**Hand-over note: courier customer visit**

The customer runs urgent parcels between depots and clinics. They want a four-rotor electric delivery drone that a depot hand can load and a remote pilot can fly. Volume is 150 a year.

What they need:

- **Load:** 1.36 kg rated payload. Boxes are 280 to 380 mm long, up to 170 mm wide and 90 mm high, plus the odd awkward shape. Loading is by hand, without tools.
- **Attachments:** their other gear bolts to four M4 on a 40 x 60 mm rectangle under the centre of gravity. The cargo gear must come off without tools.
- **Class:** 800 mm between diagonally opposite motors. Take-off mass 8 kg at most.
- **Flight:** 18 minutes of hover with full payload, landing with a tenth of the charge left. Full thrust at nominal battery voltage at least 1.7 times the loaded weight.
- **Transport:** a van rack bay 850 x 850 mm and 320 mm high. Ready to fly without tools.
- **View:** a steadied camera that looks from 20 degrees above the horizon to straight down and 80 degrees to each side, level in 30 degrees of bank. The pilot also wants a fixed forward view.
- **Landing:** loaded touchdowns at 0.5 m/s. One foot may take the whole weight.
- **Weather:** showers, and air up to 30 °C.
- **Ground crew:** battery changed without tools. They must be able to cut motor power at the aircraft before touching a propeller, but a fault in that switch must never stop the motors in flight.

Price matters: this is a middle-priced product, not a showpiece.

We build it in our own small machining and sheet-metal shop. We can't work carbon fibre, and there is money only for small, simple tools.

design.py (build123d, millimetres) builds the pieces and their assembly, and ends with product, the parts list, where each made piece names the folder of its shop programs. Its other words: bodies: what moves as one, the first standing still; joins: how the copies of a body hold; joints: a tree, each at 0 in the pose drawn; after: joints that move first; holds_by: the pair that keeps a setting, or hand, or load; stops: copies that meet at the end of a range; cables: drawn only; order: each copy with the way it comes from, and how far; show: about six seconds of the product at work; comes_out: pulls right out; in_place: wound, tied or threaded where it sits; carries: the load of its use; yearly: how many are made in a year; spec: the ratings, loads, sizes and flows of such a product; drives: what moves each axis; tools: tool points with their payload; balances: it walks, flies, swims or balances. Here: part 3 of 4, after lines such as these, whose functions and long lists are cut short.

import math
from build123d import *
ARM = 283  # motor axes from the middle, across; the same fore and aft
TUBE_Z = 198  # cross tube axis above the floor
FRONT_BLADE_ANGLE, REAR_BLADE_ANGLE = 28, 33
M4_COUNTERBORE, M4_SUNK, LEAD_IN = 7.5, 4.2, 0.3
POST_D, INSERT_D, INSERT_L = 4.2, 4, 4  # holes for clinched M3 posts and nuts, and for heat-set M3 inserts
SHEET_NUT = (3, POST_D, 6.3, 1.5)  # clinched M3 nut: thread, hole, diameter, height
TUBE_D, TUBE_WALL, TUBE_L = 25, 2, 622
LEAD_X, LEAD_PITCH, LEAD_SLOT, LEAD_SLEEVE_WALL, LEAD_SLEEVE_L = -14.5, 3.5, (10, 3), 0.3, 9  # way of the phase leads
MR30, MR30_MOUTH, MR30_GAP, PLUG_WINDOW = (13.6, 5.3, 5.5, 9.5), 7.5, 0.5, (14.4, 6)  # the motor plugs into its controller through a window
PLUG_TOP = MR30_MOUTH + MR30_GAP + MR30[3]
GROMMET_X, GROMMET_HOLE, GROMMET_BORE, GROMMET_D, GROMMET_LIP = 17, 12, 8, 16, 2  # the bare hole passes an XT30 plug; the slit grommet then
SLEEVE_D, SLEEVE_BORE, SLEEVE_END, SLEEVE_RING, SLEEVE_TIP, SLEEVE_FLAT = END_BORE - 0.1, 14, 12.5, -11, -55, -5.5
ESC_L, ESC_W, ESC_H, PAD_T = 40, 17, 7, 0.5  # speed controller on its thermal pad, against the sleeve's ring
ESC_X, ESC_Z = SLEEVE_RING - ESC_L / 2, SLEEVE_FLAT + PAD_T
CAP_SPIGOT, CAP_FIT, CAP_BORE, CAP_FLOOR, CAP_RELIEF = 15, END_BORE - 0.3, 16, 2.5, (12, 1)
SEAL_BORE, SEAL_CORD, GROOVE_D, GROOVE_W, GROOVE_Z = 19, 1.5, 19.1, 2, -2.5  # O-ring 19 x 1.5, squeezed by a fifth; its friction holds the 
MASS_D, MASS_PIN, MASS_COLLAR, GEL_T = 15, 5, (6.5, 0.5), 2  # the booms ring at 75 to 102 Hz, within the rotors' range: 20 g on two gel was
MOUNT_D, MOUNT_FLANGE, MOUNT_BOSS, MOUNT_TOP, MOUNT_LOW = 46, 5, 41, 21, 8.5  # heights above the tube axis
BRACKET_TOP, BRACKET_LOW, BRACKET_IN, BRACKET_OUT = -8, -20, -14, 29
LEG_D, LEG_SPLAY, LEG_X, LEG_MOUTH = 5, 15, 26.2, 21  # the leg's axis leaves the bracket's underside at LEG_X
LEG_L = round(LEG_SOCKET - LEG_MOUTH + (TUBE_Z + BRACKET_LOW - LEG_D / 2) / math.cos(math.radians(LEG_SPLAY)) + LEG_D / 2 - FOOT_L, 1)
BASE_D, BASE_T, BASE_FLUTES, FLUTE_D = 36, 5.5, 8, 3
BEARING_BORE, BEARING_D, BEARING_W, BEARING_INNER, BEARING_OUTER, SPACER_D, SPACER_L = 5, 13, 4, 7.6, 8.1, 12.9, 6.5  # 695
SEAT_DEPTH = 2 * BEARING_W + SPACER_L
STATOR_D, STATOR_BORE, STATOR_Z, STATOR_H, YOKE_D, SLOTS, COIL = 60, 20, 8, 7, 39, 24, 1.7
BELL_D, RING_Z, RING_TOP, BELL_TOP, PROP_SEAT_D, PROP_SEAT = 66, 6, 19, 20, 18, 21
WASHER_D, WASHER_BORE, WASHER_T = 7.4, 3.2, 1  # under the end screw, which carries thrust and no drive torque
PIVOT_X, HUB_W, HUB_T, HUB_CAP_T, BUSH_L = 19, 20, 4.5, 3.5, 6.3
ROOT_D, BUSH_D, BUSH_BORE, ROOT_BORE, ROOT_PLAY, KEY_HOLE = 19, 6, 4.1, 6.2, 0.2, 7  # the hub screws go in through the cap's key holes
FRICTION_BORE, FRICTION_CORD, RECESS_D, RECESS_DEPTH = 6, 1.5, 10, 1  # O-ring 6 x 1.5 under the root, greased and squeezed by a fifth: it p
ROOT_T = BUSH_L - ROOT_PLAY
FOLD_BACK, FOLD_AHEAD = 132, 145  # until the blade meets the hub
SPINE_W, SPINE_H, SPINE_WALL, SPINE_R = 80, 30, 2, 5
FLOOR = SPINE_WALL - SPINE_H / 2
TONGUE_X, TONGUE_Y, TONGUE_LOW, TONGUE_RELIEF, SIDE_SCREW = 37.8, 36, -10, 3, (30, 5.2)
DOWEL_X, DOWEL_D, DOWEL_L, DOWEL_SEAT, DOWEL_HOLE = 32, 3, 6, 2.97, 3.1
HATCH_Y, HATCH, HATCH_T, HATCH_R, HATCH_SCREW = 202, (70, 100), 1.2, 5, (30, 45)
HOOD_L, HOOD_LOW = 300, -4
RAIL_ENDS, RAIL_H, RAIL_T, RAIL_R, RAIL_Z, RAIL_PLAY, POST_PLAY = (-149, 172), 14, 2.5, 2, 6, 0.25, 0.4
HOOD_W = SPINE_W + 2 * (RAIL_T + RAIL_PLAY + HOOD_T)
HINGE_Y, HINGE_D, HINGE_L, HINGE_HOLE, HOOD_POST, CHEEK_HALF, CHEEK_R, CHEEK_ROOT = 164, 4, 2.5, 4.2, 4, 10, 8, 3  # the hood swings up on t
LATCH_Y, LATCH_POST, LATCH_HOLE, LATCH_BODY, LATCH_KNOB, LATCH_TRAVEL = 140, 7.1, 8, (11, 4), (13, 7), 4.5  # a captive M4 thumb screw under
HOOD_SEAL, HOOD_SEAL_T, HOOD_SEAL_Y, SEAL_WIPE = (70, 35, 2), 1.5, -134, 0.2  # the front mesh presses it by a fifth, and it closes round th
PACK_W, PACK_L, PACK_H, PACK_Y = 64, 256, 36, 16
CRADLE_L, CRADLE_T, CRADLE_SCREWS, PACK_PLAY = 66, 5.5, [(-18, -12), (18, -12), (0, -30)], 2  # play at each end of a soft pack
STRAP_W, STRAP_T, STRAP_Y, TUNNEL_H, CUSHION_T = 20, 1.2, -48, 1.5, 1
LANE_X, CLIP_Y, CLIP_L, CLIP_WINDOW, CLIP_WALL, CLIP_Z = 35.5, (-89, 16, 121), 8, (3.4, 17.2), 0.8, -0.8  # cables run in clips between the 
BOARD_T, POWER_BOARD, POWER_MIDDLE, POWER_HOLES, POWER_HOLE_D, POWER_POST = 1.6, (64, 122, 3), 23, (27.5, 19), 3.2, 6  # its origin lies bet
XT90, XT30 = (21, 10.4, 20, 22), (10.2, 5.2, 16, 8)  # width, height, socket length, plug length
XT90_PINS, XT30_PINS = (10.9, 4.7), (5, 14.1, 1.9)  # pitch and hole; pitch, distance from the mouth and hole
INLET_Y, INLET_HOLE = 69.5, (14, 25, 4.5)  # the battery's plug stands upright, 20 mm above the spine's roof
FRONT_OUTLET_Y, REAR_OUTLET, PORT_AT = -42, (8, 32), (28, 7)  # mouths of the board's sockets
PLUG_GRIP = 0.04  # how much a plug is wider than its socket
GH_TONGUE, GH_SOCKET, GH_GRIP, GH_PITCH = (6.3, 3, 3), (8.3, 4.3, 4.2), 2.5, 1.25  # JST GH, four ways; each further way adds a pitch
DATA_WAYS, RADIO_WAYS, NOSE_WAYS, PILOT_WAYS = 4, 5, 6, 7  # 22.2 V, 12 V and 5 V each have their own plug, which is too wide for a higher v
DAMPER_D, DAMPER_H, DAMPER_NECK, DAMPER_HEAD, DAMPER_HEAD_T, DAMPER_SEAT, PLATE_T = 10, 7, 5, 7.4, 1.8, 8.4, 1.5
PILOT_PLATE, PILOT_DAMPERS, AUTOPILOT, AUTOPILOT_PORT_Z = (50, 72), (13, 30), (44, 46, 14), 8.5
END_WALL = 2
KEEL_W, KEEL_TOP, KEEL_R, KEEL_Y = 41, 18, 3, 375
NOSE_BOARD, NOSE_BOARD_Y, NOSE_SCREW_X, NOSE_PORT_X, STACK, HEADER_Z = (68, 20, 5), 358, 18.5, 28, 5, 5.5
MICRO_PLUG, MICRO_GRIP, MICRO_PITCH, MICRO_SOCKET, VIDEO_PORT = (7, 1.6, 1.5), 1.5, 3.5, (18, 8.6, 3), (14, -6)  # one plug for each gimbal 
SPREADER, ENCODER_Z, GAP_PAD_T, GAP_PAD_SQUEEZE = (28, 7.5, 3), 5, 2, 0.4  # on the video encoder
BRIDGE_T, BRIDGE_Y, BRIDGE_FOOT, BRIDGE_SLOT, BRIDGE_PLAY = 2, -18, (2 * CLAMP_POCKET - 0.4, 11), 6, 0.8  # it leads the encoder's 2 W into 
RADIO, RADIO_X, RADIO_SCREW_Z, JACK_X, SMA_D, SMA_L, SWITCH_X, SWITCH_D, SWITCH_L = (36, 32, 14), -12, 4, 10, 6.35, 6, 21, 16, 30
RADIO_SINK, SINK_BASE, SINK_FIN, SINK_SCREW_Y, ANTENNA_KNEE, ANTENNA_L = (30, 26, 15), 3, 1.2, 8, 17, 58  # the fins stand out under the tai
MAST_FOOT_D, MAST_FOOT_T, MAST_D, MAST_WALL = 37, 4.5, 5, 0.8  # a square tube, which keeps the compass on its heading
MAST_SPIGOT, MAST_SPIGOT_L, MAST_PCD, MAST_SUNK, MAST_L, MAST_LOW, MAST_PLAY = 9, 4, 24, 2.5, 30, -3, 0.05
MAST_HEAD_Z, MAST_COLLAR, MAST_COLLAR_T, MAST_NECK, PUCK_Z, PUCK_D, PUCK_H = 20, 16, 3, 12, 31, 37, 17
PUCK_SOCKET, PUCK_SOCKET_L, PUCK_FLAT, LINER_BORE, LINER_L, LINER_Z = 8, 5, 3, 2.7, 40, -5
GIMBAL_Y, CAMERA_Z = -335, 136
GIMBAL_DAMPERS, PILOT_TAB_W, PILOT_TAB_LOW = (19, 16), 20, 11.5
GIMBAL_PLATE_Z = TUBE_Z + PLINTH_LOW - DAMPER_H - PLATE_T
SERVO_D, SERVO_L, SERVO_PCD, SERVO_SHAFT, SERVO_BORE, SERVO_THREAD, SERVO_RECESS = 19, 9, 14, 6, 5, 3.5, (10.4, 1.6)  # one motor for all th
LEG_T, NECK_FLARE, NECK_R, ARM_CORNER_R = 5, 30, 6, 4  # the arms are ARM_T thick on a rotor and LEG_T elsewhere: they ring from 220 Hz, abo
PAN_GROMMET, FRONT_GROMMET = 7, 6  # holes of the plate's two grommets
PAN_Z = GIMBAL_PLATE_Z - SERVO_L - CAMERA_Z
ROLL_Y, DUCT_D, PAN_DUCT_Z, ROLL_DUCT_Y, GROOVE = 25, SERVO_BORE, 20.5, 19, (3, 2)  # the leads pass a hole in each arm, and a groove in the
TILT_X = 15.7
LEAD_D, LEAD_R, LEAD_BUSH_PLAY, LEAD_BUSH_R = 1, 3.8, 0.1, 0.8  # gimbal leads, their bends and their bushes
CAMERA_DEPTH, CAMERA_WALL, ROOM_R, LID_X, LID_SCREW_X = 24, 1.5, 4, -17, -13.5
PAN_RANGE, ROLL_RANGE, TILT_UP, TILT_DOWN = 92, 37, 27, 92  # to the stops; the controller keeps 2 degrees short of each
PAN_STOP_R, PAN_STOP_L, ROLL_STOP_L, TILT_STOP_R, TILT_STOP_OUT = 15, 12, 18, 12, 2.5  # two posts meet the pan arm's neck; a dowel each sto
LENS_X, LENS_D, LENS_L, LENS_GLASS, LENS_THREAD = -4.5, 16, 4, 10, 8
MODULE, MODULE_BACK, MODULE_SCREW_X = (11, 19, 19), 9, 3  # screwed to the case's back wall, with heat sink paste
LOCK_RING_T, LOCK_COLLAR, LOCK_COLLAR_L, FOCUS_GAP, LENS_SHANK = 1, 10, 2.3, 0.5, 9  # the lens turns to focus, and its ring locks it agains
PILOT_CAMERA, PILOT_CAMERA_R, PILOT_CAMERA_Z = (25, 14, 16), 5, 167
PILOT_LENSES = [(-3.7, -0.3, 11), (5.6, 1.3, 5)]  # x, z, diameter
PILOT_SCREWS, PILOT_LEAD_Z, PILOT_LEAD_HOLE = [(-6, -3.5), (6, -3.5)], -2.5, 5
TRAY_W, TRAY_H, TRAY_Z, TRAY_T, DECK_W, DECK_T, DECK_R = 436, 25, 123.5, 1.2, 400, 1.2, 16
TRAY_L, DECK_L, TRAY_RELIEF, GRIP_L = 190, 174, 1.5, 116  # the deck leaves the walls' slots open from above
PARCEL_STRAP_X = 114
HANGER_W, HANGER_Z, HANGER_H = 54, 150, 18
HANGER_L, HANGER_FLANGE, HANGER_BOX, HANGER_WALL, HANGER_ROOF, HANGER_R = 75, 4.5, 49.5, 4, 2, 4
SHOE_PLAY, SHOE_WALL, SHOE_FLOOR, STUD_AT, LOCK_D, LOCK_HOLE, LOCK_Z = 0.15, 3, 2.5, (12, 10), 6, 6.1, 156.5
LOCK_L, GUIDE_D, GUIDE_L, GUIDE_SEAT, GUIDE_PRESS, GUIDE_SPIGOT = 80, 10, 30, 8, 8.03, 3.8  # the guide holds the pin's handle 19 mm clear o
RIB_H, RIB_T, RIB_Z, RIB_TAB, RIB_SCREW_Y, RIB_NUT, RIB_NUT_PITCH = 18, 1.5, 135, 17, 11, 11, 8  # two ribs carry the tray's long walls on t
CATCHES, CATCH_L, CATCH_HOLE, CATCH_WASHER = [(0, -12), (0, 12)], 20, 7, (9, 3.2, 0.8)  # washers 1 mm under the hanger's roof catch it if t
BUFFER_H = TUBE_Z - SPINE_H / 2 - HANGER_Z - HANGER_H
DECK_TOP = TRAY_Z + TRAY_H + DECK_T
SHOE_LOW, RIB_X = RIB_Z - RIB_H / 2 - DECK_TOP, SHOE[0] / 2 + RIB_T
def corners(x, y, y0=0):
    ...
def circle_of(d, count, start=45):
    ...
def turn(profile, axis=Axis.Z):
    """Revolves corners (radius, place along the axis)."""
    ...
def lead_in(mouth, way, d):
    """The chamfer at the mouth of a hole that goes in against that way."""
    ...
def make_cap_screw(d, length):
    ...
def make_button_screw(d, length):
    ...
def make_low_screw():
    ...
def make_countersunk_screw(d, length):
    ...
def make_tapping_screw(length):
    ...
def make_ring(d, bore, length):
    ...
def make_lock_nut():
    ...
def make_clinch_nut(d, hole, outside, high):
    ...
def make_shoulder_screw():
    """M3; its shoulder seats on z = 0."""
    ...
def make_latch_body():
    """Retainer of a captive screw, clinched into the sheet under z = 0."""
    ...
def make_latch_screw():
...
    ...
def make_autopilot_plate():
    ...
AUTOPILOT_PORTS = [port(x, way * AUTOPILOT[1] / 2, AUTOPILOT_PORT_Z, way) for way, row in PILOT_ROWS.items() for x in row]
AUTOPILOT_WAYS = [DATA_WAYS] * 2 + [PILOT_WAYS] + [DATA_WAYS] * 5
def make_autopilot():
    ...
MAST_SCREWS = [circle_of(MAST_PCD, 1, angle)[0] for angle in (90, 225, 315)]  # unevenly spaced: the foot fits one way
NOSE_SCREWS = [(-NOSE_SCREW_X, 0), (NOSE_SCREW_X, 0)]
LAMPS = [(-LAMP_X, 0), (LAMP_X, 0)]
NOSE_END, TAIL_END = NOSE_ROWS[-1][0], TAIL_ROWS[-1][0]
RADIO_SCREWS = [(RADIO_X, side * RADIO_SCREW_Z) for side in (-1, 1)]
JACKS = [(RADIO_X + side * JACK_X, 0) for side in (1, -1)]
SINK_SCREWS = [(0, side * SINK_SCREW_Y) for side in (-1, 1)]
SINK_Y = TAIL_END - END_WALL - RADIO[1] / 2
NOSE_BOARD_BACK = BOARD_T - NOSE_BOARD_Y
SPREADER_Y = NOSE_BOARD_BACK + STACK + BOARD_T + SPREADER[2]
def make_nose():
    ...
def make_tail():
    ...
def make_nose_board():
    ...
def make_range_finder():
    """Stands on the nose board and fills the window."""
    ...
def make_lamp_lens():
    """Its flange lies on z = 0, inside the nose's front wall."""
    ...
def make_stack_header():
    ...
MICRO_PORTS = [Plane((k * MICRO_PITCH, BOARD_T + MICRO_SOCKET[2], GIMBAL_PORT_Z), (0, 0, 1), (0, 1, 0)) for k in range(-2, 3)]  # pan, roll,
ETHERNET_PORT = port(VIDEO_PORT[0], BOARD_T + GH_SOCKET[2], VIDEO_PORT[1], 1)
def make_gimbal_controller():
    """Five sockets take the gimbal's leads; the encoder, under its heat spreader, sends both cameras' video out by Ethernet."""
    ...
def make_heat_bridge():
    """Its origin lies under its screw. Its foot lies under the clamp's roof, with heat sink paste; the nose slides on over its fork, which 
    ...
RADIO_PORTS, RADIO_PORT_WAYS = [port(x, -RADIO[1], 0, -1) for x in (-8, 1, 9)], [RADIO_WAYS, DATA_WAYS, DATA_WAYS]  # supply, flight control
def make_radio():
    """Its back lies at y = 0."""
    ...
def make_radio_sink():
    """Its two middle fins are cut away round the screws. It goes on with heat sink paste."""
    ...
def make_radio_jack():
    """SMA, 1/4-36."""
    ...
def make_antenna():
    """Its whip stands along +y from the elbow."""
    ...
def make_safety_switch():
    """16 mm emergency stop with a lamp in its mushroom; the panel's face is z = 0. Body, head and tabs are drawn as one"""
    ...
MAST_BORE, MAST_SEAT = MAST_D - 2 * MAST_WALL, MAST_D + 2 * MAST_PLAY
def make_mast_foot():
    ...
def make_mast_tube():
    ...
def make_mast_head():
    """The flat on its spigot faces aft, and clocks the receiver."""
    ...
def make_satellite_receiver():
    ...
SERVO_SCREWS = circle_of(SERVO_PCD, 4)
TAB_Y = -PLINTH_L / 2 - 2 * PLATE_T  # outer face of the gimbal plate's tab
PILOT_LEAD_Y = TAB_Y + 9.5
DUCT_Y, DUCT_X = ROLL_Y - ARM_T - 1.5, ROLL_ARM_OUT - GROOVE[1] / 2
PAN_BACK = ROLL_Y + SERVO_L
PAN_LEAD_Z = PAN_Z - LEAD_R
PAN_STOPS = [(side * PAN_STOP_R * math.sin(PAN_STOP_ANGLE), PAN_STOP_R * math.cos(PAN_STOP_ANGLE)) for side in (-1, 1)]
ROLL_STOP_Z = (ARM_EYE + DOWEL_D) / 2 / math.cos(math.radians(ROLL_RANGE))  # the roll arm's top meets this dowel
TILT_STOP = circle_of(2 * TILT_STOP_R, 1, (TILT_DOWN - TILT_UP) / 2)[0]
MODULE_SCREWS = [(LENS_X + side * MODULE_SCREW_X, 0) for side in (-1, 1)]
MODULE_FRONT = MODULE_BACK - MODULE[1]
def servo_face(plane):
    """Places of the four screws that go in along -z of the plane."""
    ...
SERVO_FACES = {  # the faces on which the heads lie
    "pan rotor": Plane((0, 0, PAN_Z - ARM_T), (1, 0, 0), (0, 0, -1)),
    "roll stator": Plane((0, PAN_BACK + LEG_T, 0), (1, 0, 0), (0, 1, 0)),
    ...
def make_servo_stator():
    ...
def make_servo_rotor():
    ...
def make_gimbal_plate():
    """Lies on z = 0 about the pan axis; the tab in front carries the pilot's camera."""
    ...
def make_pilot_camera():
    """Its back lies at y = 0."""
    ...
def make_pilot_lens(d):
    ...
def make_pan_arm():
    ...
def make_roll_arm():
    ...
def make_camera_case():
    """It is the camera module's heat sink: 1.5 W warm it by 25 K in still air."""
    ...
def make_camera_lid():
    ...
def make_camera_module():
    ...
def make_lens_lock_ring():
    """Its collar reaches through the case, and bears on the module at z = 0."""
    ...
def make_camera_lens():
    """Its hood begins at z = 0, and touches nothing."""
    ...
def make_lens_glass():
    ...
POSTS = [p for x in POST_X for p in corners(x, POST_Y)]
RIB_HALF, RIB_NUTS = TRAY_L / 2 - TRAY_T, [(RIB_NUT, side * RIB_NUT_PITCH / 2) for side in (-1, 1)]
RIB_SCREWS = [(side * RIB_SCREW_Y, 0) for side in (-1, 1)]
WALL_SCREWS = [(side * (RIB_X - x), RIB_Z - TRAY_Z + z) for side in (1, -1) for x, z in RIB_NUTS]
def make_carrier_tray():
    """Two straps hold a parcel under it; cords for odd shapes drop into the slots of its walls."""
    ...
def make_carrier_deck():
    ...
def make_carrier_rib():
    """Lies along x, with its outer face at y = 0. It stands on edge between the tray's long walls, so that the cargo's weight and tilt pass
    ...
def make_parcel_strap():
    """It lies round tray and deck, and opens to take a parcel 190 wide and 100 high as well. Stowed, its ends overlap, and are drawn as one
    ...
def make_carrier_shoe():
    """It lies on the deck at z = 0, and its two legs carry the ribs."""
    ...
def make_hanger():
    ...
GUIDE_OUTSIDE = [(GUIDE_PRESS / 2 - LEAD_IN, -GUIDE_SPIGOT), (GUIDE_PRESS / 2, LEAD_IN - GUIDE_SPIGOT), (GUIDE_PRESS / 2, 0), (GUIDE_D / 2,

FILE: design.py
def make_lock_guide():
    """Its shoulder lies on the hanger's rear wall at z = 0."""
    with BuildPart() as guide:
        turn([(LOCK_HOLE / 2, -GUIDE_SPIGOT), *GUIDE_OUTSIDE, (LOCK_HOLE / 2, GUIDE_L)])
        lead_in((0, 0, GUIDE_L), (0, 0, 1), LOCK_HOLE)
    return guide.part


# ======== Where the copies go

UP, DOWN, FORE, AFT, LEFT, RIGHT = (0, 0, 1), (0, 0, -1), (0, -1, 0), (0, 1, 0), (1, 0, 0), (-1, 0, 0)  # left and right are the aircraft's own


def facing(point, way):
    """A place whose z axis points that way."""
    return Plane(point, (0, 1, 0) if way[0] else (1, 0, 0), way).location


BODY = Pos(0, 0, TUBE_Z)
FLOOR_Z = TUBE_Z + FLOOR
ROTORS = {"front left": (1, -1), "front right": (-1, -1), "rear right": (-1, 1), "rear left": (1, 1)}  # the first and third turn anticlockwise, so the spine's twist helps a turn
BOOMS = [Pos(0, -ARM, TUBE_Z), Pos(0, ARM, TUBE_Z) * Rot(0, 0, 180)]
HALVES = [boom * Rot(0, over, 0) for boom in BOOMS for over in (0, 180)]
STATIONS = [Pos(sx * ARM, sy * ARM, TUBE_Z) * Rot(0, 0, 90 - 90 * sx) for sx, sy in ROTORS.values()]
TUBE_ENDS = [at * facing((TUBE_L / 2 - ARM, 0, 0), LEFT) for at in STATIONS]
LEGS = [at * Pos(LEG_TOP) * Rot(0, -LEG_SPLAY, 0) for at in STATIONS]
MOTORS = [at * Pos(0, 0, MOUNT_TOP) for at in STATIONS]
BEARINGS = [at * Pos(0, 0, z) for at in MOTORS for z in (SEAT_DEPTH - BEARING_W, 0)]
BELLS = [at * Rot(0, 0, sx * sy * (FRONT_BLADE_ANGLE if sy < 0 else REAR_BLADE_ANGLE)) for at, (sx, sy) in zip(MOTORS, ROTORS.values())]
HUBS = [at * Pos(0, 0, PROP_SEAT) for at in BELLS]
BUSHES = [at * Rot(0, 0, a) * Pos(PIVOT_X, 0, HUB_T) for at in HUBS for a in (0, 180)]
ROOTS = [[at * Pos(0, 0, BUSH_L - ROOT_T / 2) for at in BUSHES[2 * k:2 * k + 2]] for k in range(4)]
CRADLES = [Pos(0, PACK_Y + way * PACK_L / 2, FLOOR_Z) * Rot(0, 0, 90 - 90 * way) for way in (-1, 1)]
POWER_Z = TUBE_Z - SPINE_H / 2 + POWER_POST + BOARD_T
INLET = Pos(0, INLET_Y - HATCH_Y, POWER_Z + XT90[2]) * Rot(0, 0, 90)
OUTLETS = [facing((x, y - HATCH_Y, POWER_Z + XT30[1] / 2), AFT if y > 0 else FORE) for x, y in OUTLET_PLACES]
AUTOPILOT_AT = Pos(0, HATCH_Y, FLOOR_Z + DAMPER_H + PLATE_T + PAD_T)
GIMBAL_BOARD_AT = Pos(0, NOSE_BOARD_BACK + STACK, TUBE_Z)
RADIO_AT = Pos(RADIO_X, TAIL_END - END_WALL, TUBE_Z)
SOCKETS = [Pos(x, y, POWER_Z + GH_SOCKET[2]) * Rot(0, 0, 90) for x, y in corners(*PORT_AT, -HATCH_Y)] + [facing((side * NOSE_PORT_X, NOSE_BOARD_BACK + GH_SOCKET[2], TUBE_Z), AFT) for side in (1, -1)]
PLUGS = SOCKETS + [AUTOPILOT_AT * p.location for p in AUTOPILOT_PORTS] + [RADIO_AT * p.location for p in RADIO_PORTS] + [GIMBAL_BOARD_AT * ETHERNET_PORT.location]
MICRO_PLUGS = [GIMBAL_BOARD_AT * p.location for p in MICRO_PORTS]
PORT_WAYS = [DATA_WAYS, PILOT_WAYS, RADIO_WAYS, NOSE_WAYS, NOSE_WAYS, DATA_WAYS, *AUTOPILOT_WAYS, *RADIO_PORT_WAYS, DATA_WAYS]
SOCKETS_OF, PLUGS_OF = [{ways: [at for at, n in zip(places, PORT_WAYS) if n == ways] for ways in PORT_WAYS} for places in (SOCKETS, PLUGS)]
BRIDGE_AT = BOOMS[0] * Pos(0, BRIDGE_Y, -FLOOR - BRIDGE_T)
SINK_AT = facing((RADIO_X, SINK_Y, TUBE_Z - RADIO[2] / 2), DOWN)
MAST = Pos(0, GIMBAL_Y, TUBE_Z + KEEL_TOP)
GIMBAL = Pos(0, GIMBAL_Y, CAMERA_Z)
SERVOS = [GIMBAL * facing((0, 0, PAN_Z + SERVO_L), DOWN), GIMBAL * facing((0, PAN_BACK, 0), FORE), GIMBAL * facing((TILT_X, 0, 0), RIGHT)]
PILOT_CAMERA_AT = Pos(0, GIMBAL_Y + TAB_Y, PILOT_CAMERA_Z)
PILOT_LENSES_AT = [PILOT_CAMERA_AT * facing((x, -PILOT_CAMERA[1], z), FORE) for x, z, _ in PILOT_LENSES]
LOCK_RING_AT = GIMBAL * facing((LENS_X, MODULE_FRONT, 0), FORE)
LENS_AT = LOCK_RING_AT * Pos(0, 0, LOCK_COLLAR_L + LOCK_RING_T + FOCUS_GAP)
BUFFERS_AT = [Pos(x, y, HANGER_Z + HANGER_H) for x, y in BUFFERS]
CATCHES_AT = [facing((x, y, FLOOR_Z), DOWN) for x, y in CATCHES]
GUIDE_AT = facing((0, HANGER_BOX / 2, LOCK_Z), AFT)
SIDES = (LEFT, RIGHT)
HINGES = [BODY * facing((way[0] * (SPINE_W / 2 - SPINE_WALL), *HINGE), way) for way in SIDES]
LATCH_POSTS = [BODY * facing((way[0] * (SPINE_W / 2 - SPINE_WALL), *place), way) for way in SIDES for place in LATCH_PLACES]
LATCHES = [BODY * facing((way[0] * HOOD_W / 2, *place), way) for way in SIDES for place in LATCH_PLACES]
RIBS = [Rot(0, 0, a) * Pos(0, -RIB_X, RIB_Z) for a in (90, -90)]

if __name__ == "__main__":
    cross_tube, clamp_half, grommet, sleeve, end_cap = make_cross_tube(), make_clamp_half(), make_grommet(), make_tube_sleeve(), make_end_cap()
    esc, esc_pad, mount, bracket, leg, foot, leg_pin = make_speed_controller(), make_pad(ESC_L, ESC_W - 2), make_motor_mount(), make_leg_bracket(), make_leg(), make_foot(), make_spring_pin()
    base, spacer, core, windings, ring, bell, shaft, washer = make_motor_base(), make_bearing_spacer(), make_stator_core(), make_stator_windings(), make_magnet_ring(), make_motor_bell(), make_motor_shaft(), make_end_washer()
    outer_ring, inner_ring = make_ring(BEARING_D, BEARING_OUTER, BEARING_W), make_ring(BEARING_INNER, BEARING_BORE, BEARING_W)
    hub_plate, hub_cap, blade_cw, blade_ccw, bush = make_hub_plate(), make_hub_cap(), make_blade_cw(), make_blade_ccw(), make_blade_bush()
    hatch, rail, mesh, cradle, strap, damper, lamp_lens = make_hatch(), make_hood_rail(), make_mesh_panel(), make_battery_cradle(), make_strap(), make_damper(), make_lamp_lens()
    outlet, motor_plug, stator, rotor, rib = make_power_socket(*XT30), make_power_plug(*XT30), make_servo_stator(), make_servo_rotor(), make_carrier_rib()
    socket, plug = [{ways: make(ways) for ways in PLUGS_OF} for make in (make_signal_socket, make_signal_plug)]
    tuned_mass, gel_washer = make_tuned_mass(), make_ring(CAP_BORE + PLUG_GRIP, MASS_PIN - PLUG_GRIP, GEL_T)
    cushion, lead_sleeve, cap_seal = make_pad(PACK_W - 4, CRADLE_L - 4, CUSHION_T), make_lead_sleeve(), make_o_ring(SEAL_BORE, SEAL_CORD)
    buffer_plate, buffer_rubber, catch_post, catch_washer = make_buffer_plate(), make_buffer_rubber(), make_ring(POST_D, 3, CATCH_L), make_ring(*CATCH_WASHER)
    inner_spacer, friction_ring, clip, sheet_nut, insert = make_inner_spacer(), make_o_ring(FRICTION_BORE, FRICTION_CORD), make_cable_clip(), make_clinch_nut(*SHEET_NUT), make_insert()
    lead_bush = make_lead_bush()
    hood_post, hood_screw, latch_post, latch_body, latch_screw = make_ring(POST_D, 3, HOOD_POST), make_shoulder_screw(), make_ring(LATCH_POST, 4, HOOD_POST), make_latch_body(), make_latch_screw()
    phase_plug, micro_plug, jack, antenna, pan_stop, parcel_strap = make_phase_plug(), make_micro_plug(), make_radio_jack(), make_antenna(), make_ring(POST_D, 3, PAN_STOP_L), make_parcel_strap()
    dowel, post, stud, lock_nut, board_post, stack_spacer = make_pin(DOWEL_D, DOWEL_L), make_ring(POST_D, 3, TRAY_H), make_pin(3, 10), make_lock_nut(), make_ring(POST_D, 3, POWER_POST), make_ring(5, 2.7, STACK)
    cap_m2x4, cap_m3x10, cap_m4x20, cap_m4x35 = make_cap_screw(2, 4), make_cap_screw(3, 10), make_cap_screw(4, 20), make_cap_screw(4, 35)
    button_m3x5, button_m3x6, button_m3x8, button_m4x5, button_m4x8 = [make_button_screw(*size) for size in ((3, 5), (3, 6), (3, 8), (4, 5), (4, 8))]
    sunk_m2x6, sunk_m2x8, sunk_m3x8, sunk_m4x14 = [make_countersunk_screw(*size) for size in ((2, 6), (2, 8), (3, 8), (4, 14))]
    tapping_short, tapping_long, low_m3x5 = make_tapping_screw(6.5), make_tapping_screw(16), make_low_screw()
    assembly = Compound(children=[
        BODY * make_spine(),  # Spine
        *[at * cross_tube for at in BOOMS],  # Cross tube
        *[at * clamp_half for at in HALVES],  # Clamp half
        *[at * Pos(DOWEL_X, 0, -SPINE_H / 2) * dowel for at in HALVES],  # Clamp dowel
        *[at * facing((x, y, M4_SUNK - SPINE_H / 2), DOWN) * cap_m4x20 for at in HALVES for x, y in CLAMP_THROUGH],  # Clamp screw
        HALVES[3] * facing((0, BRIDGE_Y, -SPINE_H / 2), DOWN) * make_blanking_plug(),  # Blanking plug
        BRIDGE_AT * make_heat_bridge(),  # Heat bridge
        BRIDGE_AT * facing((0, 0, 0), DOWN) * sheet_nut,  # Bridge nut
        BRIDGE_AT * Pos(0, 0, BRIDGE_T + SPINE_WALL) * button_m3x6,  # Bridge screw
        *[at * Pos(x, 0, 0) * Rot(0, 0, a) * grommet for at in BOOMS for x, a in ((-GROMMET_X, 0), (0, 0), (GROMMET_X, 0), (0, 180))],  # Grommet
        *[BODY * facing((way[0] * SPINE_W / 2, y, z), way) * button_m3x8 for way in SIDES for y, z in SIDE_SCREWS],  # Spine screw
        *[BODY * facing((way[0] * SPINE_W / 2, math.copysign(ARM + SIDE_SCREW[0], y), z), way) * button_m3x8 for way in SIDES for y, z in SIDE_SCREWS],  # Fairing screw
        *[at * sleeve for at in STATIONS],  # Tube sleeve
        *[at * Pos(ESC_X, 0, SLEEVE_FLAT) * esc_pad for at in STATIONS],  # Thermal pad
        *[at * Pos(ESC_X, 0, ESC_Z) * esc for at in STATIONS],  # Speed controller
        *[at * Pos(LEAD_X, 0, MR30_MOUTH + MR30_GAP) * phase_plug for at in STATIONS],  # Phase plug
        *[at * end_cap for at in TUBE_ENDS],  # End cap
        *[at * Pos(0, 0, GROOVE_Z) * cap_seal for at in TUBE_ENDS],  # Cap seal
        *[at * Pos(0, 0, CAP_FLOOR - MASS_HALF) * tuned_mass for at in TUBE_ENDS],  # Tuned mass
        *[at * Pos(0, 0, z) * gel_washer for at in TUBE_ENDS for z in (CAP_FLOOR - GEL_T, -CAP_SPIGOT)],  # Gel washer
        *[at * mount for at in STATIONS],  # Motor mount
        *[at * bracket for at in STATIONS],  # Leg bracket
        *[at * facing((x, y, BRACKET_LOW + M4_SUNK), DOWN) * cap_m4x35 for at in STATIONS for x, y in BOLTS],  # Through bolt
        *[at * leg for at in LEGS],  # Leg
        *[at * Pos(LEG_PIN_PLACE) * leg_pin for at in STATIONS],  # Leg pin
        *[at * Pos(0, 0, -LEG_L) * foot for at in LEGS],  # Foot
        *[at * base for at in MOTORS],  # Motor base
        *[at * facing((x, y, -MOUNT_FLANGE), DOWN) * cap_m3x10 for at in MOTORS for x, y in MOTOR_SCREWS],  # Motor screw
        *[at * Pos(LEAD_X, 0, BASE_T - LEAD_SLEEVE_L) * lead_sleeve for at in MOTORS],  # Lead sleeve
        *[at * outer_ring for at in BEARINGS],  # Bearing outer ring
        *[at * inner_ring for at in BEARINGS],  # Bearing inner ring
        *[at * Pos(0, 0, BEARING_W) * spacer for at in MOTORS],  # Bearing spacer
        *[at * Pos(0, 0, BEARING_W) * inner_spacer for at in MOTORS],  # Inner spacer
        *[at * core for at in MOTORS],  # Stator core
        *[at * windings for at in MOTORS],  # Stator windings
        *[at * ring for at in BELLS],  # Magnet ring
        *[at * bell for at in BELLS],  # Motor bell
        *[at * shaft for at in BELLS],  # Motor shaft
        *[at * Pos(0, 0, -WASHER_T) * washer for at in BELLS],  # End washer
        *[at * facing((0, 0, -WASHER_T), DOWN) * button_m3x5 for at in BELLS],  # End screw
        *[at * hub_plate for at in HUBS],  # Hub plate
        *[at * Pos(x, y, HUB_T) * sunk_m3x8 for at in HUBS for x, y in PROP_SCREWS],  # Hub screw
        *[at * blade_cw for pair in ROOTS[1::2] for at in pair],  # Blade CW
        *[at * blade_ccw for pair in ROOTS[::2] for at in pair],  # Blade CCW
        *[at * bush for at in BUSHES],  # Blade bush
        *[at * Pos(0, 0, (ROOT_PLAY + RECESS_DEPTH) / 2) * friction_ring for at in BUSHES],  # Friction ring
        *[at * Pos(0, 0, HUB_T + BUSH_L) * hub_cap for at in HUBS],  # Hub cap
        *[at * Pos(0, 0, BUSH_L + HUB_CAP_T) * sunk_m4x14 for at in BUSHES],  # Blade bolt
        *[BODY * facing((x, y, -FLOOR), DOWN) * sheet_nut for x, y in HATCH_SCREWS],  # Hatch nut
        *[BODY * Pos(0, way * HATCH_Y, SPINE_H / 2) * hatch for way in (-1, 1)],  # Hatch
        *[BODY * Pos(x, y, SPINE_H / 2 + HATCH_T) * button_m3x5 for x, y in HATCH_SCREWS],  # Hatch screw
        *[BODY * Pos(way[0] * SPINE_W / 2, 0, RAIL_Z) * Rot(0, 90 * way[0], 0) * rail for way in SIDES],  # Hood rail
        *[at * hood_post for at in HINGES],  # Hood post
        *[BODY * Pos(way[0] * (SPINE_W / 2 - SPINE_WALL), y, CLIP_Z) * Rot(0, 0, 90 - 90 * way[0]) * clip for way in SIDES for y in CLIP_Y],  # Cable clip
        BODY * make_hood(),  # Hood
        *[BODY * Rot(0, 0, a) * Pos(0, -HOOD_L / 2, 0) * mesh for a in (0, 180)],  # Mesh panel
        *[at * Pos(0, 0, HOOD_POST) * hood_screw for at in HINGES],  # Hood screw
        *[at * latch_post for at in LATCH_POSTS],  # Latch post
        *[at * latch_body for at in LATCHES],  # Hood latch
        *[at * Pos(0, 0, LATCH_BODY[1]) * latch_screw for at in LATCHES],  # Latch screw
        BODY * Pos(0, HOOD_SEAL_Y, SPINE_H / 2) * make_hood_seal(),  # Hood seal
        *[at * cradle for at in CRADLES],  # Battery cradle
        *[facing((x, y, FLOOR_Z), DOWN) * insert for x, y in CRADLE_HOLES],  # Cradle insert
        *[BODY * facing((x, y, -SPINE_H / 2), DOWN) * button_m3x6 for x, y in CRADLE_HOLES],  # Cradle screw
        *[at * Pos(0, -CRADLE_L / 2, CRADLE_T) * cushion for at in CRADLES],  # Cradle cushion
        Pos(0, PACK_Y, FLOOR_Z + CRADLE_T + CUSHION_T) * make_battery(),  # Battery
        *[at * Pos(0, STRAP_Y, 0) * strap for at in CRADLES],  # Battery strap
        Pos(0, -HATCH_Y, POWER_Z - BOARD_T) * make_power_board(),  # Power board
        *[BODY * Pos(x, y, -SPINE_H / 2) * board_post for x, y in POWER_SCREWS],  # Board post
        *[Pos(x, y, POWER_Z) * button_m3x5 for x, y in POWER_SCREWS],  # Board screw
        INLET * make_power_socket(*XT90),  # Battery socket
        INLET * make_power_plug(*XT90),  # Battery plug
        *[at * outlet for at in OUTLETS],  # Motor socket
        *[at * motor_plug for at in OUTLETS],  # Motor plug
        *[at * socket[DATA_WAYS] for at in SOCKETS_OF[DATA_WAYS]],  # Signal socket
        *[at * socket[RADIO_WAYS] for at in SOCKETS_OF[RADIO_WAYS]],  # Radio supply socket
        *[at * socket[NOSE_WAYS] for at in SOCKETS_OF[NOSE_WAYS]],  # Nose supply socket
        *[at * socket[PILOT_WAYS] for at in SOCKETS_OF[PILOT_WAYS]],  # Autopilot supply socket
        *[at * plug[DATA_WAYS] for at in PLUGS_OF[DATA_WAYS]],  # Signal plug
        *[at * plug[RADIO_WAYS] for at in PLUGS_OF[RADIO_WAYS]],  # Radio supply plug
        *[at * plug[NOSE_WAYS] for at in PLUGS_OF[NOSE_WAYS]],  # Nose supply plug
        *[at * plug[PILOT_WAYS] for at in PLUGS_OF[PILOT_WAYS]],  # Autopilot supply plug
        *[Pos(x, y, FLOOR_Z) * damper for x, y in corners(*PILOT_DAMPERS, HATCH_Y)],  # Damper
        *[Pos(x, y, GIMBAL_PLATE_Z + PLATE_T) * damper for x, y in corners(*GIMBAL_DAMPERS, GIMBAL_Y)],  # Gimbal damper
        AUTOPILOT_AT * Pos(0, 0, -PAD_T - PLATE_T) * make_autopilot_plate(),  # Autopilot plate
        AUTOPILOT_AT * Pos(0, 0, -PAD_T) * make_pad(AUTOPILOT[0] - 4, AUTOPILOT[1] - 4),  # Autopilot tape
        AUTOPILOT_AT * make_autopilot(),  # Flight controller
        BODY * make_tail(),  # Tail cap
        RADIO_AT * make_radio(),  # Radio link
        *[RADIO_AT * Pos(x - RADIO_X, 0, z) * jack for x, z in JACKS],  # Radio jack
        SINK_AT * make_radio_sink(),  # Radio heat sink
        *[SINK_AT * Pos(x, y, SINK_BASE) * button_m3x6 for x, y in SINK_SCREWS],  # Sink screw
        *[BODY * facing((x, TAIL_END, z), AFT) * button_m3x6 for x, z in RADIO_SCREWS],  # Radio screw
        *[BODY * facing((x, TAIL_END, z), AFT) * Rot(0, 0, a) * antenna for (x, z), a in zip(JACKS, (0, 90))],  # Antenna

        BODY * facing((SWITCH_X, TAIL_END, 0), AFT) * make_safety_switch(),  # Safety switch
        BODY * facing((SWITCH_X, TAIL_END - END_WALL, 0), FORE) * make_ring(SWITCH_D + 4, SWITCH_D, 4),  # Switch nut
        BODY * make_nose(),  # Nose
        *[BODY * facing((x, END_WALL - NOSE_END, z), FORE) * lamp_lens for x, z in LAMPS],  # Lamp lens
        BODY * facing((0, NOSE_BOARD_BACK, 0), FORE) * make_nose_board(),  # Nose board
        BODY * facing((0, -NOSE_BOARD_Y, 0), FORE) * make_range_finder(),  # Range finder
        BODY * facing((0, NOSE_BOARD_BACK, HEADER_Z), AFT) * make_stack_header(),  # Stack header
        *[BODY * facing((x, NOSE_BOARD_BACK, z), AFT) * stack_spacer for x, z in NOSE_SCREWS],  # Stack spacer
        GIMBAL_BOARD_AT * make_gimbal_controller(),  # Gimbal controller
        BODY * facing((0, SPREADER_Y, ENCODER_Z), AFT) * make_pad(*SPREADER[:2], GAP_PAD_T),  # Gap pad
        *[at * micro_plug for at in MICRO_PLUGS],  # Gimbal plug
        *[GIMBAL_BOARD_AT * facing((x, BOARD_T, z), AFT) * tapping_long for x, z in NOSE_SCREWS],  # Stack screw
        MAST * make_mast_foot(),  # Mast foot
        *[MAST * Pos(x, y, MAST_FOOT_T - MAST_SUNK) * tapping_short for x, y in MAST_SCREWS],  # Mast screw
        MAST * Pos(0, 0, MAST_LOW) * make_mast_tube(),  # Mast tube
        MAST * make_mast_head(),  # Mast head
        MAST * Pos(0, 0, LINER_Z) * make_ring(MAST_BORE, LINER_BORE, LINER_L),  # Mast sleeve
        MAST * Pos(0, 0, PUCK_Z) * make_satellite_receiver(),  # Satellite receiver
        Pos(0, GIMBAL_Y, GIMBAL_PLATE_Z) * make_gimbal_plate(),  # Gimbal plate
        *[facing((x, GIMBAL_Y + y, GIMBAL_PLATE_Z + PLATE_T), DOWN) * pan_stop for x, y in PAN_STOPS],  # Pan stop
        Pos(0, GIMBAL_Y, GIMBAL_PLATE_Z) * make_plate_grommet(PAN_GROMMET),  # Pan grommet
        Pos(0, GIMBAL_Y + PILOT_LEAD_Y, GIMBAL_PLATE_Z) * make_plate_grommet(FRONT_GROMMET),  # Front grommet
        PILOT_CAMERA_AT * make_pilot_camera(),  # Pilot camera
        PILOT_LENSES_AT[0] * make_pilot_lens(PILOT_LENSES[0][2]),  # Pilot day lens
        PILOT_LENSES_AT[1] * make_pilot_lens(PILOT_LENSES[1][2]),  # Pilot night lens
        *[Pos(x, GIMBAL_Y + y, GIMBAL_PLATE_Z + PLATE_T) * cap_m2x4 for x, y in SERVO_SCREWS],  # Plate screw
        *[PILOT_CAMERA_AT * facing((x, PLATE_T, z), AFT) * cap_m2x4 for x, z in PILOT_SCREWS],  # Plate screw
        *[at * stator for at in SERVOS],  # Gimbal stator
        *[at * rotor for at in SERVOS],  # Gimbal rotor
        *[GIMBAL * at * sunk_m2x6 for face, plane in SERVO_FACES.items() if "rotor" in face for at in servo_face(plane)],  # Gimbal screw
        *[GIMBAL * at * sunk_m2x8 for face, plane in SERVO_FACES.items() if "stator" in face for at in servo_face(plane)],  # Stator screw
        *[GIMBAL * plane.location * lead_bush for face, plane in SERVO_FACES.items() if "rotor" in face],  # Lead bush
        GIMBAL * make_pan_arm(),  # Pan arm
        GIMBAL * make_roll_arm(),  # Roll arm
        GIMBAL * facing((0, PAN_BACK + LEG_T, ROLL_STOP_Z), FORE) * make_pin(DOWEL_D, ROLL_STOP_L),  # Roll stop
        GIMBAL * facing((TILT_X - TILT_STOP_OUT, *TILT_STOP), LEFT) * dowel,  # Tilt stop
        GIMBAL * make_camera_case(),  # Camera case
        GIMBAL * make_camera_lid(),  # Camera lid
        GIMBAL * facing((LID_SCREW_X, CAMERA_DEPTH / 2, 0), AFT) * make_tapping_screw(9.5),  # Lid screw
        GIMBAL * make_camera_module(),  # Camera module
        *[GIMBAL * facing((x, CAMERA_DEPTH / 2, z), AFT) * sunk_m2x6 for x, z in MODULE_SCREWS],  # Module screw
        LOCK_RING_AT * make_lens_lock_ring(),  # Lens lock ring
        LENS_AT * make_camera_lens(),  # Camera lens
        LENS_AT * make_lens_glass(),  # Lens glass
        *[at * end * buffer_plate for at in BUFFERS_AT for end in (Pos(), facing((0, 0, BUFFER_H), DOWN))],  # Buffer plate
        *[at * buffer_rubber for at in BUFFERS_AT],  # Buffer rubber
        *[Pos(x, y, FLOOR_Z) * button_m4x5 for x, y in BUFFERS],  # Buffer screw
        *[at * facing((0, 0, -HANGER_FLANGE), DOWN) * button_m4x8 for at in BUFFERS_AT],  # Hanger screw
        *[at * catch_post for at in CATCHES_AT],  # Catch post
        *[at * Pos(0, 0, CATCH_L) * catch_washer for at in CATCHES_AT],  # Catch washer
        *[at * Pos(0, 0, CATCH_L + CATCH_WASHER[2]) * button_m3x5 for at in CATCHES_AT],  # Catch screw
        Pos(0, 0, HANGER_Z) * make_hanger(),  # Hanger
        GUIDE_AT * make_lock_guide(),  # Lock guide
        GUIDE_AT * Pos(0, 0, GUIDE_L) * make_lock_pin(),  # Lock pin
        Pos(0, 0, DECK_TOP) * make_carrier_shoe(),  # Carrier shoe
        Pos(0, 0, DECK_TOP - DECK_T) * make_carrier_deck(),  # Carrier deck
        *[Pos(x, y, DECK_TOP - DECK_T) * stud for x, y in corners(*STUD_AT)],  # Shoe stud
        *[Pos(x, y, DECK_TOP + SHOE_FLOOR) * lock_nut for x, y in corners(*STUD_AT)],  # Shoe nut
        Pos(0, 0, TRAY_Z) * make_carrier_tray(),  # Carrier tray
        *[at * rib for at in RIBS],  # Carrier rib
        *[at * facing((x, 0, z), FORE) * button_m4x8 for at in RIBS for x, z in RIB_SCREWS],  # Rib screw
        *[at * facing((-way[0] * (RIB_HALF - RIB_T), y, z), way) * sheet_nut for at in RIBS for way in SIDES for y, z in RIB_NUTS],  # Rib nut
        *[facing((x, way[1] * TRAY_L / 2, TRAY_Z + z), way) * low_m3x5 for way in (FORE, AFT) for x, z in WALL_SCREWS],  # Wall screw
        *[Pos(x, y, TRAY_Z) * post for x, y in POSTS],  # Carrier post
        *[Pos(x, y, DECK_TOP) * low_m3x5 for x, y in POSTS],  # Post screw
        *[Pos(side * PARCEL_STRAP_X, 0, TRAY_Z) * parcel_strap for side in (-1, 1)],  # Parcel strap
    ])


# ======== Cables

POWER_D, PHASE_D, SIGNAL_D, HARNESS_D, BATTERY_LEAD_D = 3.2, 2.2, 1.8, 2.4, 5.5  # 14 AWG in silicone, 14 AWG in thin-wall ETFE, twisted pair, up to seven cores, 10 AWG
LANES = [TUBE_Z + z for z in (-7.7, -4.3, -1.3, 1.3, 3.9, 6.5)]  # one above the other in the clips
LANE_END, OVERHEAD = PACK_Y + PACK_L / 2 + 12, TUBE_Z + 8.2
ESC_END = ARM + ESC_X - ESC_L / 2
COIL_X, COIL_R, COIL_STEP, COIL_TURNS, COIL_RAMP = 42, 9.2, 5.2, 3, [(2, 10), (4.5, 10), (7.5, 8)]  # six corners a turn; the ramp's radii and steps


def cable(d, colour, points, bend=None):
    """A lead through corners (x, y, z) that it rounds; a name among them is the body that carries those after it."""
    bend, body, path, through = bend or 3.4 * d, "frame", [], []
    for p in points:
        if isinstance(p, str):
            body = p
        else:
            path.append((body, Vector(p)))
    for k, (body, p) in enumerate(path):
        ways = [(b[1] - a[1]).normalized() for a, b in zip(path[max(k - 1, 0):k + 1], path[max(k - 1, 0) + 1:k + 2])]
        reach = bend * math.tan(math.radians(ways[0].get_angle(ways[-1])) / 2)
        ends = [(p - ways[0] * reach, ways[0]), (p + ways[-1] * reach, ways[-1])] if reach > 0.2 else [(p, ways[-1])]
        through += [[body, [round(v, 2) for v in at], [round(v, 3) for v in way]] for at, way in ends]
    return {"d": d, "finish": f"{colour} rubber", "through": through}


def lead_out(place, length, x=0, y=0):
    """Where a lead leaves a plug, and a point straight on from there."""
    return [(place * Pos(x, y, z)).position for z in length]


def from_plug(k, straight=8.4):
    return lead_out(PLUGS[k - 1], (GH_GRIP, GH_GRIP + straight))


def coil(sx, sy, angle):
    """Corners of a lead's slack in the cross tube: 100 mm, so that the speed controller comes out of the tube's end with its leads on."""
    radii, steps = zip(*COIL_RAMP)
    radii, steps = [*radii, *[COIL_R] * (6 * COIL_TURNS + 1), *radii[::-1]], [*steps, *[COIL_STEP] * 6 * COIL_TURNS, *steps[::-1]]
    places = [circle_of(2 * r, 1, angle + 60 * k)[0] for k, r in enumerate(radii)]
    return [(sx * (COIL_X + sum(steps[:k])), sy * (ARM - inward), TUBE_Z + z) for k, (inward, z) in enumerate(places)]


def rotor_cables(k, sx, sy):
    cables = []
    for side, colour, angle in ((1, "red", -30), (-1, "black", -150)):
        slack, lane = coil(sx, sy, angle), LANES[side < 0]
        x, (_, y, z) = sx * (GROMMET_X + 1.65 * side), slack[0]
        start = lead_out(OUTLETS[k], (XT30[3], XT30[3] + (3 if sy < 0 else 6 - side)), 2.5 * side * sx)
        over_board = [(sx * LANE_X, -138, POWER_Z + 2.4)] * (side > 0)
        way = [(x, 17 - ARM, z)] if sy < 0 else [*over_board, (sx * LANE_X, -124, lane), (sx * LANE_X, 204, lane), (sx * LANE_X, 221, lane + 8), (x, ARM - 28 + 5 * side, z)]
        cables.append(cable(POWER_D, colour, [*start, *way, (x, y, z), *slack, (sx * ESC_END, y, z)], 3.1 * POWER_D))
    slack = coil(sx, sy, 90)
    x, (_, y, z) = sx * GROMMET_X, slack[0]
    if sy < 0:
        way = [*from_plug(9 + 2 * sx, 7), (sx * LANE_X, LANE_END, LANES[2]), (sx * LANE_X, -230, LANES[2]), (x, 24 - ARM, z)]
    else:
        way = [*from_plug(13 + sx), (x, ARM - 30, z)]
    cables.append(cable(SIGNAL_D, "white", [*way, (x, y, z), *slack, (sx * (ESC_END - 6), y, z - 1), (sx * ESC_END, y, z - 1)]))
    # The motor's own leads run straight down to its plug
    for y in (-LEAD_PITCH, 0, LEAD_PITCH):
        cables.append(cable(PHASE_D, "black", lead_out(STATIONS[k], (PLUG_TOP, MOUNT_TOP + STATOR_Z - 1), LEAD_X, y)))
    return cables


def battery_leads():
    """They loop from the plug onto the pack, and let the plug be lifted clear."""
    cables = []
    for side, colour in ((1, "red"), (-1, "black")):
        x, y, z = lead_out(INLET, [XT90[3]], side * XT90_PINS[0] / 2)[0]
        r = 3.1 * BATTERY_LEAD_D + (1 - side) * XT90_PINS[0] / 2
        top, back = z + r + 2, y + 2 * r + 1
        cables.append(cable(BATTERY_LEAD_D, colour, [(x, y, z), (x, y, top), (x, back, top), (x, back, FLOOR_Z + CRADLE_T + CUSHION_T + PACK_H)], r))
    return cables


def body_cables():
    """Four lie side by side in each middle grommet."""
    near = HARNESS_D / 2 + 0.1
    low, high = TUBE_Z - near, TUBE_Z + near
    lane = lambda side, k, y: (side * LANE_X, y, LANES[k])
    rear = lambda side, z: [(side * near, ARM - 24, z), (side * near, ARM + 20, z)]
    front = lambda side, z: [(side * near, 24 - ARM, z), (side * near, -ARM - 22, z)]
    to_tail = lambda side, k, rise: [lane(side, k, 170), (side * LANE_X, 200, LANES[k] + rise), (side * LANE_X, 228, LANES[k] + rise)]
    into = lambda k: from_plug(k)[::-1]
    return [
        cable(HARNESS_D, "yellow", [*from_plug(1), (LANE_X, -176, OVERHEAD), lane(1, 5, -160), *to_tail(1, 5, 3), *rear(1, high), (SWITCH_X, ARM + 36, TUBE_Z), (SWITCH_X, TAIL_END - SWITCH_L, TUBE_Z)]),
        cable(HARNESS_D, "red", [*from_plug(2), (-LANE_X + 4, -178, OVERHEAD), lane(-1, 4, -156), lane(-1, 4, LANE_END), *from_plug(9, 12)[::-1]]),
        cable(HARNESS_D, "red", [*from_plug(3), (-LANE_X, -194, OVERHEAD), lane(-1, 5, -160), *to_tail(-1, 5, 3), *rear(-1, high), *into(15)]),
        cable(HARNESS_D, "red", [*from_plug(4), (12, -236, OVERHEAD), *front(1, high), *into(5)]),
        cable(HARNESS_D, "grey", [*from_plug(8, 10), lane(-1, 3, LANE_END), lane(-1, 3, -214), (-near, 34 - ARM, low), *front(-1, low), *into(6)]),
        cable(HARNESS_D, "black", [*from_plug(10, 10), lane(1, 4, LANE_END), lane(1, 4, -214), (-near, 42 - ARM, LANES[4]), *front(-1, high), (0, GIMBAL_Y + 12, high), (0, GIMBAL_Y, high), (0, GIMBAL_Y, TUBE_Z + KEEL_TOP + PUCK_Z + PUCK_SOCKET_L)]),
        cable(HARNESS_D, "grey", [*from_plug(13), (-near, ARM - 34, low), *rear(-1, low), *into(16)]),
        cable(HARNESS_D, "blue", [*from_plug(18), *front(1, low)[::-1], (near, 34 - ARM, low), lane(1, 3, -214), *to_tail(1, 3, 5.5), (near, ARM - 38, LANES[5]), *rear(1, low), *into(17)]),
    ]


def gimbal_cables():
    """They twist in the motors' hollow shafts. Each is its motor's or camera's own lead, a bundle of fine cores that is drawn as one"""
    tails = [lead_out(at, [MICRO_GRIP])[0] - GIMBAL.position for at in MICRO_PLUGS]
    top, loop, terminal = PAN_Z + SERVO_L, PAN_BACK + LEG_T + LEAD_R + 0.5, SERVO_SHAFT / 2 + 0.3
    down = lambda k, x: [tails[k], (tails[k].X, 0, tails[k].Z), (x, 0, top + 8), (x, 0, top), "pan", (x, 0, PAN_LEAD_Z), (x, loop, PAN_DUCT_Z)]
    across = lambda x, z: [(x, loop, 0), (x, PAN_BACK, 0), "roll", (0, ROLL_Y + 1, z), (0, DUCT_Y, z), (DUCT_X, DUCT_Y, z)]
    gap, camera = top + PLATE_T + DAMPER_H / 2 + 0.5, PILOT_CAMERA_Z + PILOT_LEAD_Z - CAMERA_Z
    forward = lambda k, side: [tails[k], (tails[k].X, -3.5, tails[k].Z), (2.4 * side, -3.5, gap)]
    ways = [
        [*forward(0, -1), (-0.55, PILOT_LEAD_Y - 0.4, gap), (-0.55, PILOT_LEAD_Y - 0.4, top - 2.8), (-0.55, -SERVO_D / 2, top - 2.8)],
        [*down(1, -1.1), (-1.1, loop, terminal - 0.2), (-1.1, PAN_BACK - SERVO_RECESS[1], terminal - 0.2)],
        [*down(2, 0), *across(0, 0.6), (DUCT_X, terminal, 0.6), (TILT_X - SERVO_RECESS[1], terminal, 0.6)],
        [*down(3, 1.1), *across(1.1, -0.6), (DUCT_X, 0, -0.6), (TILT_X - 1, 0, -0.6), "tilt", (LENS_X + MODULE[0] / 2, 0, -0.6)],
        [*forward(4, 1), (0.55, PILOT_LEAD_Y, gap), (0.55, PILOT_LEAD_Y, camera), (0.55, TAB_Y, camera)],
    ]
    return [cable(LEAD_D, "black", [p if isinstance(p, str) else GIMBAL.position + p for p in way], LEAD_R) for way in ways]


# ======== The product


def copies(name, count=1, k=0):
    """The names of the k-th set of count copies."""
    return [f"{name}-{k * count + j + 1}" for j in range(count)]


def one(name, k=0):
    return f"{name}-{k + 1}"


def put(names, way=None, travel=30):
    step = {"put": [names] if isinstance(names, str) else names}
    return {**step, "from": [round(v, 3) for v in way], "travel": travel} if way else step


def group(name, first, *steps):
    return {"group": name, "steps": [put(first), *steps]}


def made(name, material, finish, **more):
    return {name: {"folder": name.lower().replace(" ", "_"), "material": material, "finish": finish, **more}}


def bought(name, what, material, finish, grams, **more):
    return {name: {"bought": what, "material": material, "finish": finish, "grams": grams, **more}}


def standard(what, *names):
    return {name: {"bought": what, "material": "stainless steel 304", "finish": "blackened steel"} for name in names}


def thread(d, start, end, male=False, pitch=None):
    return {"male": male, "d": d, "pitch": pitch or {2: 0.4, 3: 0.5, 4: 0.7}[d], "from": list(start), "to": list(end)}


CLAMP_FITTINGS = {1: [put("@bridge", DOWN), put("Bridge screw-1", UP)], 3: [put("Blanking plug-1", UP)]}


def motor_steps(k):
    bearing = lambda j: [one("Bearing outer ring", 2 * k + j), one("Bearing inner ring", 2 * k + j)]
    out, inward = SIDES if list(ROTORS.values())[k][0] > 0 else SIDES[::-1]
    return [
        group(f"bell {k + 1}", one("Motor bell", k), put(one("Motor shaft", k), UP), put(one("Magnet ring", k), DOWN)),
        group(f"motor {k + 1}", one("Motor base", k), put(bearing(0), DOWN), put(one("Bearing spacer", k), DOWN), put(one("Inner spacer", k), DOWN), put(bearing(1), DOWN), put([one("Stator core", k), one("Stator windings", k)], UP),
              put(f"@bell {k + 1}", UP), put(one("End washer", k), DOWN), put(one("End screw", k), DOWN), put(one("Motor mount", k), DOWN), put(copies("Motor screw", 4, k), DOWN), put(one("Lead sleeve", k), DOWN), put(one("Phase plug", k), DOWN)),
        group(f"sleeve {k + 1}", one("Tube sleeve", k), put(one("Thermal pad", k), UP), put(one("Speed controller", k), UP)),
        group(f"leg {k + 1}", one("Leg bracket", k), put(one("Leg", k), leg_way(k)), put(one("Leg pin", k), AFT), put(one("Foot", k), leg_way(k))),
        group(f"mass {k + 1}", one("Tuned mass", k), put(one("Gel washer", 2 * k), out), put(one("Gel washer", 2 * k + 1), inward)),
        group(f"cap {k + 1}", one("End cap", k), put(one("Cap seal", k), inward), put(f"@mass {k + 1}", inward)),
        group(f"clamp {k + 1}", one("Clamp half", k), put(one("Clamp dowel", k), UP if k % 2 else DOWN), *CLAMP_FITTINGS.get(k, [])),
    ]


def leg_way(k):
    return (list(ROTORS.values())[k][0] * LEG_WAY.X, 0, LEG_WAY.Z)


def boom_steps(j):
    """At each end the sleeve goes in until its socket stands under the window; the motor plugs in as it is set on. The grommets follow the leads."""
    inward, outward = (AFT, FORE) if j == 0 else (FORE, AFT)
    steps = []
    for k in (2 * j, 2 * j + 1):
        out = (list(ROTORS.values())[k][0], 0, 0)
        steps += [put(f"@sleeve {k + 1}", out, 120), put(f"@motor {k + 1}", UP), put(f"@leg {k + 1}", DOWN), put(copies("Through bolt", 2, k), DOWN, 50), put(f"@cap {k + 1}", out)]
    steps += [put(copies("Grommet", 4, j)[:3], inward), put(copies("Grommet", 4, j)[3], outward)]
    steps += [put(f"@clamp {2 * j + 1}", DOWN), put(f"@clamp {2 * j + 2}", UP), put(copies("Clamp screw", 2, 2 * j), DOWN), put(copies("Clamp screw", 2, 2 * j + 1), UP)]
    return group(f"boom {j + 1}", one("Cross tube", j), *steps)


def blades(k):
    return copies("Blade CW" if k % 2 else "Blade CCW", 2, k // 2)


def propeller_steps(k):
    """Its blades are paired by weight; it is balanced on the bench to 0.3 g cm, and spun in a cage at 7,400 rpm, 1.4 times its greatest pull. It goes on and comes off whole."""
    stack = [copies("Blade bush", 2, k), copies("Friction ring", 2, k), blades(k), one("Hub cap", k), copies("Blade bolt", 2, k)]
    return [group(f"propeller {k + 1}", one("Hub plate", k), *[put(names, UP) for names in stack]), put(f"@propeller {k + 1}", UP), put(copies("Hub screw", 2, k), UP)]


def rotor_body(k):
    single = [one(name, k) for name in ("Motor bell", "Magnet ring", "Motor shaft", "Inner spacer", "End washer", "End screw", "Hub plate", "Hub cap")]
    return single + [c for name in ("Bearing inner ring", "Hub screw", "Blade bush", "Friction ring", "Blade bolt") for c in copies(name, 2, k)]


def fold_joint(name, k, j):
    travel = [-FOLD_AHEAD, FOLD_BACK] if k % 2 else [-FOLD_BACK, FOLD_AHEAD]
    return {"name": f"{name} fold {j + 1}", "type": "hinge", "on": name, "moves": f"{name} blade {j + 1}", "at": list(ROOTS[k][j].position), "axis": UP, "range": travel, "holds_by": [one("Friction ring", 2 * k + j), blades(k)[j]]}


def rotor_joins(k):
    each = [
        ("Thermal pad", "Tube sleeve", "glue"), ("Speed controller", "Thermal pad", "glue"), ("Stator core", "Motor base", "glue"), ("Magnet ring", "Motor bell", "glue"),
        ("Leg pin", "Leg bracket", "press"), ("Motor shaft", "Motor bell", "press"), ("Clamp dowel", "Clamp half", "press"),
        ("Foot", "Leg", "press"), ("Cap seal", "End cap", "snap"),  # rubber, stretched on by hand
        ("Motor plug", "Motor socket", "press"), ("Phase plug", "Speed controller", "press"),  # held by their contacts, and pulled by hand
        ("Phase plug", "Motor mount", "glue"),
        ("Lead sleeve", "Motor mount", "press"),  # pushed in, and closed round the leads with silicone sealant
    ]
    tube = one("Cross tube", k // 2)
    return [
        *[[one(a, k), one(b, k), how] for a, b, how in each],
        [one("Cap seal", k), tube, "press"],  # the ring is squeezed, and the cap comes off by hand
        [one("Clamp half", k), tube, "clamp"], [one("Motor socket", k), "Power board-1", "solder"],
        *[[c, one("Motor base", k), "press"] for c in copies("Bearing outer ring", 2, k)],
        *[[c, one(name, k), "press"] for c in copies("Gel washer", 2, k) for name in ("Tuned mass", "End cap")],  # gel, pushed on by hand
    ]


def servo(k):
    return [one("Gimbal stator", k), one("Gimbal rotor", k)]


def port_copies(kind, *numbers):
    """The plugs or sockets at these ports, which count from 1."""
    return [f"{PORT_NAMES[PORT_WAYS[k - 1]]} {kind}-{PORT_WAYS[:k].count(PORT_WAYS[k - 1])}" for k in numbers]


def signal_plugs(*numbers):
    return port_copies("plug", *numbers)


def both_sides(name, count):
    return [put(copies(name, count, k), way) for k, way in enumerate(SIDES)]


def from_inside(names, *moves):
    """In through an opening in the spine's roof; the moves lead from the place to below it."""
    return {"put": names, "path": [*map(list, moves), [0, 0, 40]]}


ALU, STRONG_ALU, SHEET_ALU = "aluminium 6061-T6", "aluminium 7075-T6", "aluminium 5052-H32"
BLACK, DARK, GREY, NYLON = "#141414 anodised", "#2b2b2b anodised", "#484846 anodised", "#2d2d2d plastic"
OUTRUNNER = "frameless outrunner motor 6007, 24 slots, 28 magnets, 300 KV, 25 V 30 A"
SERVO = "brushless gimbal motor 1503 with magnetic encoder and hollow shaft, bore 5, 12 V, 0.02 N m at the peak"
PILOT = "pilot's camera, day and night lenses, 12 V 1 W"
BUFFER = "rubber buffer mount 15 x 15 M4, two tapped holes"
LINK = "radio link for control, data and Ethernet video, two antenna ports, 7 to 28 V 4 W"
LENS = "camera lens M8 x 0.5 with hood"
LOW_HEAD = "extra-low head screw M3 x 5, head 6 x 0.8"
LATCH_NAMES, LATCH_TURN = [f"{end} {side} latch" for side in ("left", "right") for end in ("front", "rear")], round(360 * LATCH_TRAVEL / 0.7)
PORT_NAMES = {DATA_WAYS: "Signal", RADIO_WAYS: "Radio supply", NOSE_WAYS: "Nose supply", PILOT_WAYS: "Autopilot supply"}
PLUG_HOSTS = port_copies("socket", *range(1, 7)) + ["Flight controller-1"] * 8 + ["Radio link-1"] * 3 + ["Gimbal controller-1"]
GIMBAL_AXES = {"camera pan": ("frame", "pan", UP, [-PAN_RANGE, PAN_RANGE]), "camera roll": ("pan", "roll", AFT, [-ROLL_RANGE, ROLL_RANGE]), "camera tilt": ("roll", "tilt", LEFT, [-TILT_UP, TILT_DOWN])}  # tilt: + looks down
GIMBAL_STOPS = {"camera pan": [["Pan arm-1", "Pan stop-2"], ["Pan arm-1", "Pan stop-1"]], "camera roll": [["Roll arm-1", "Roll stop-1"]] * 2, "camera tilt": [["Camera case-1", "Tilt stop-1"]] * 2}
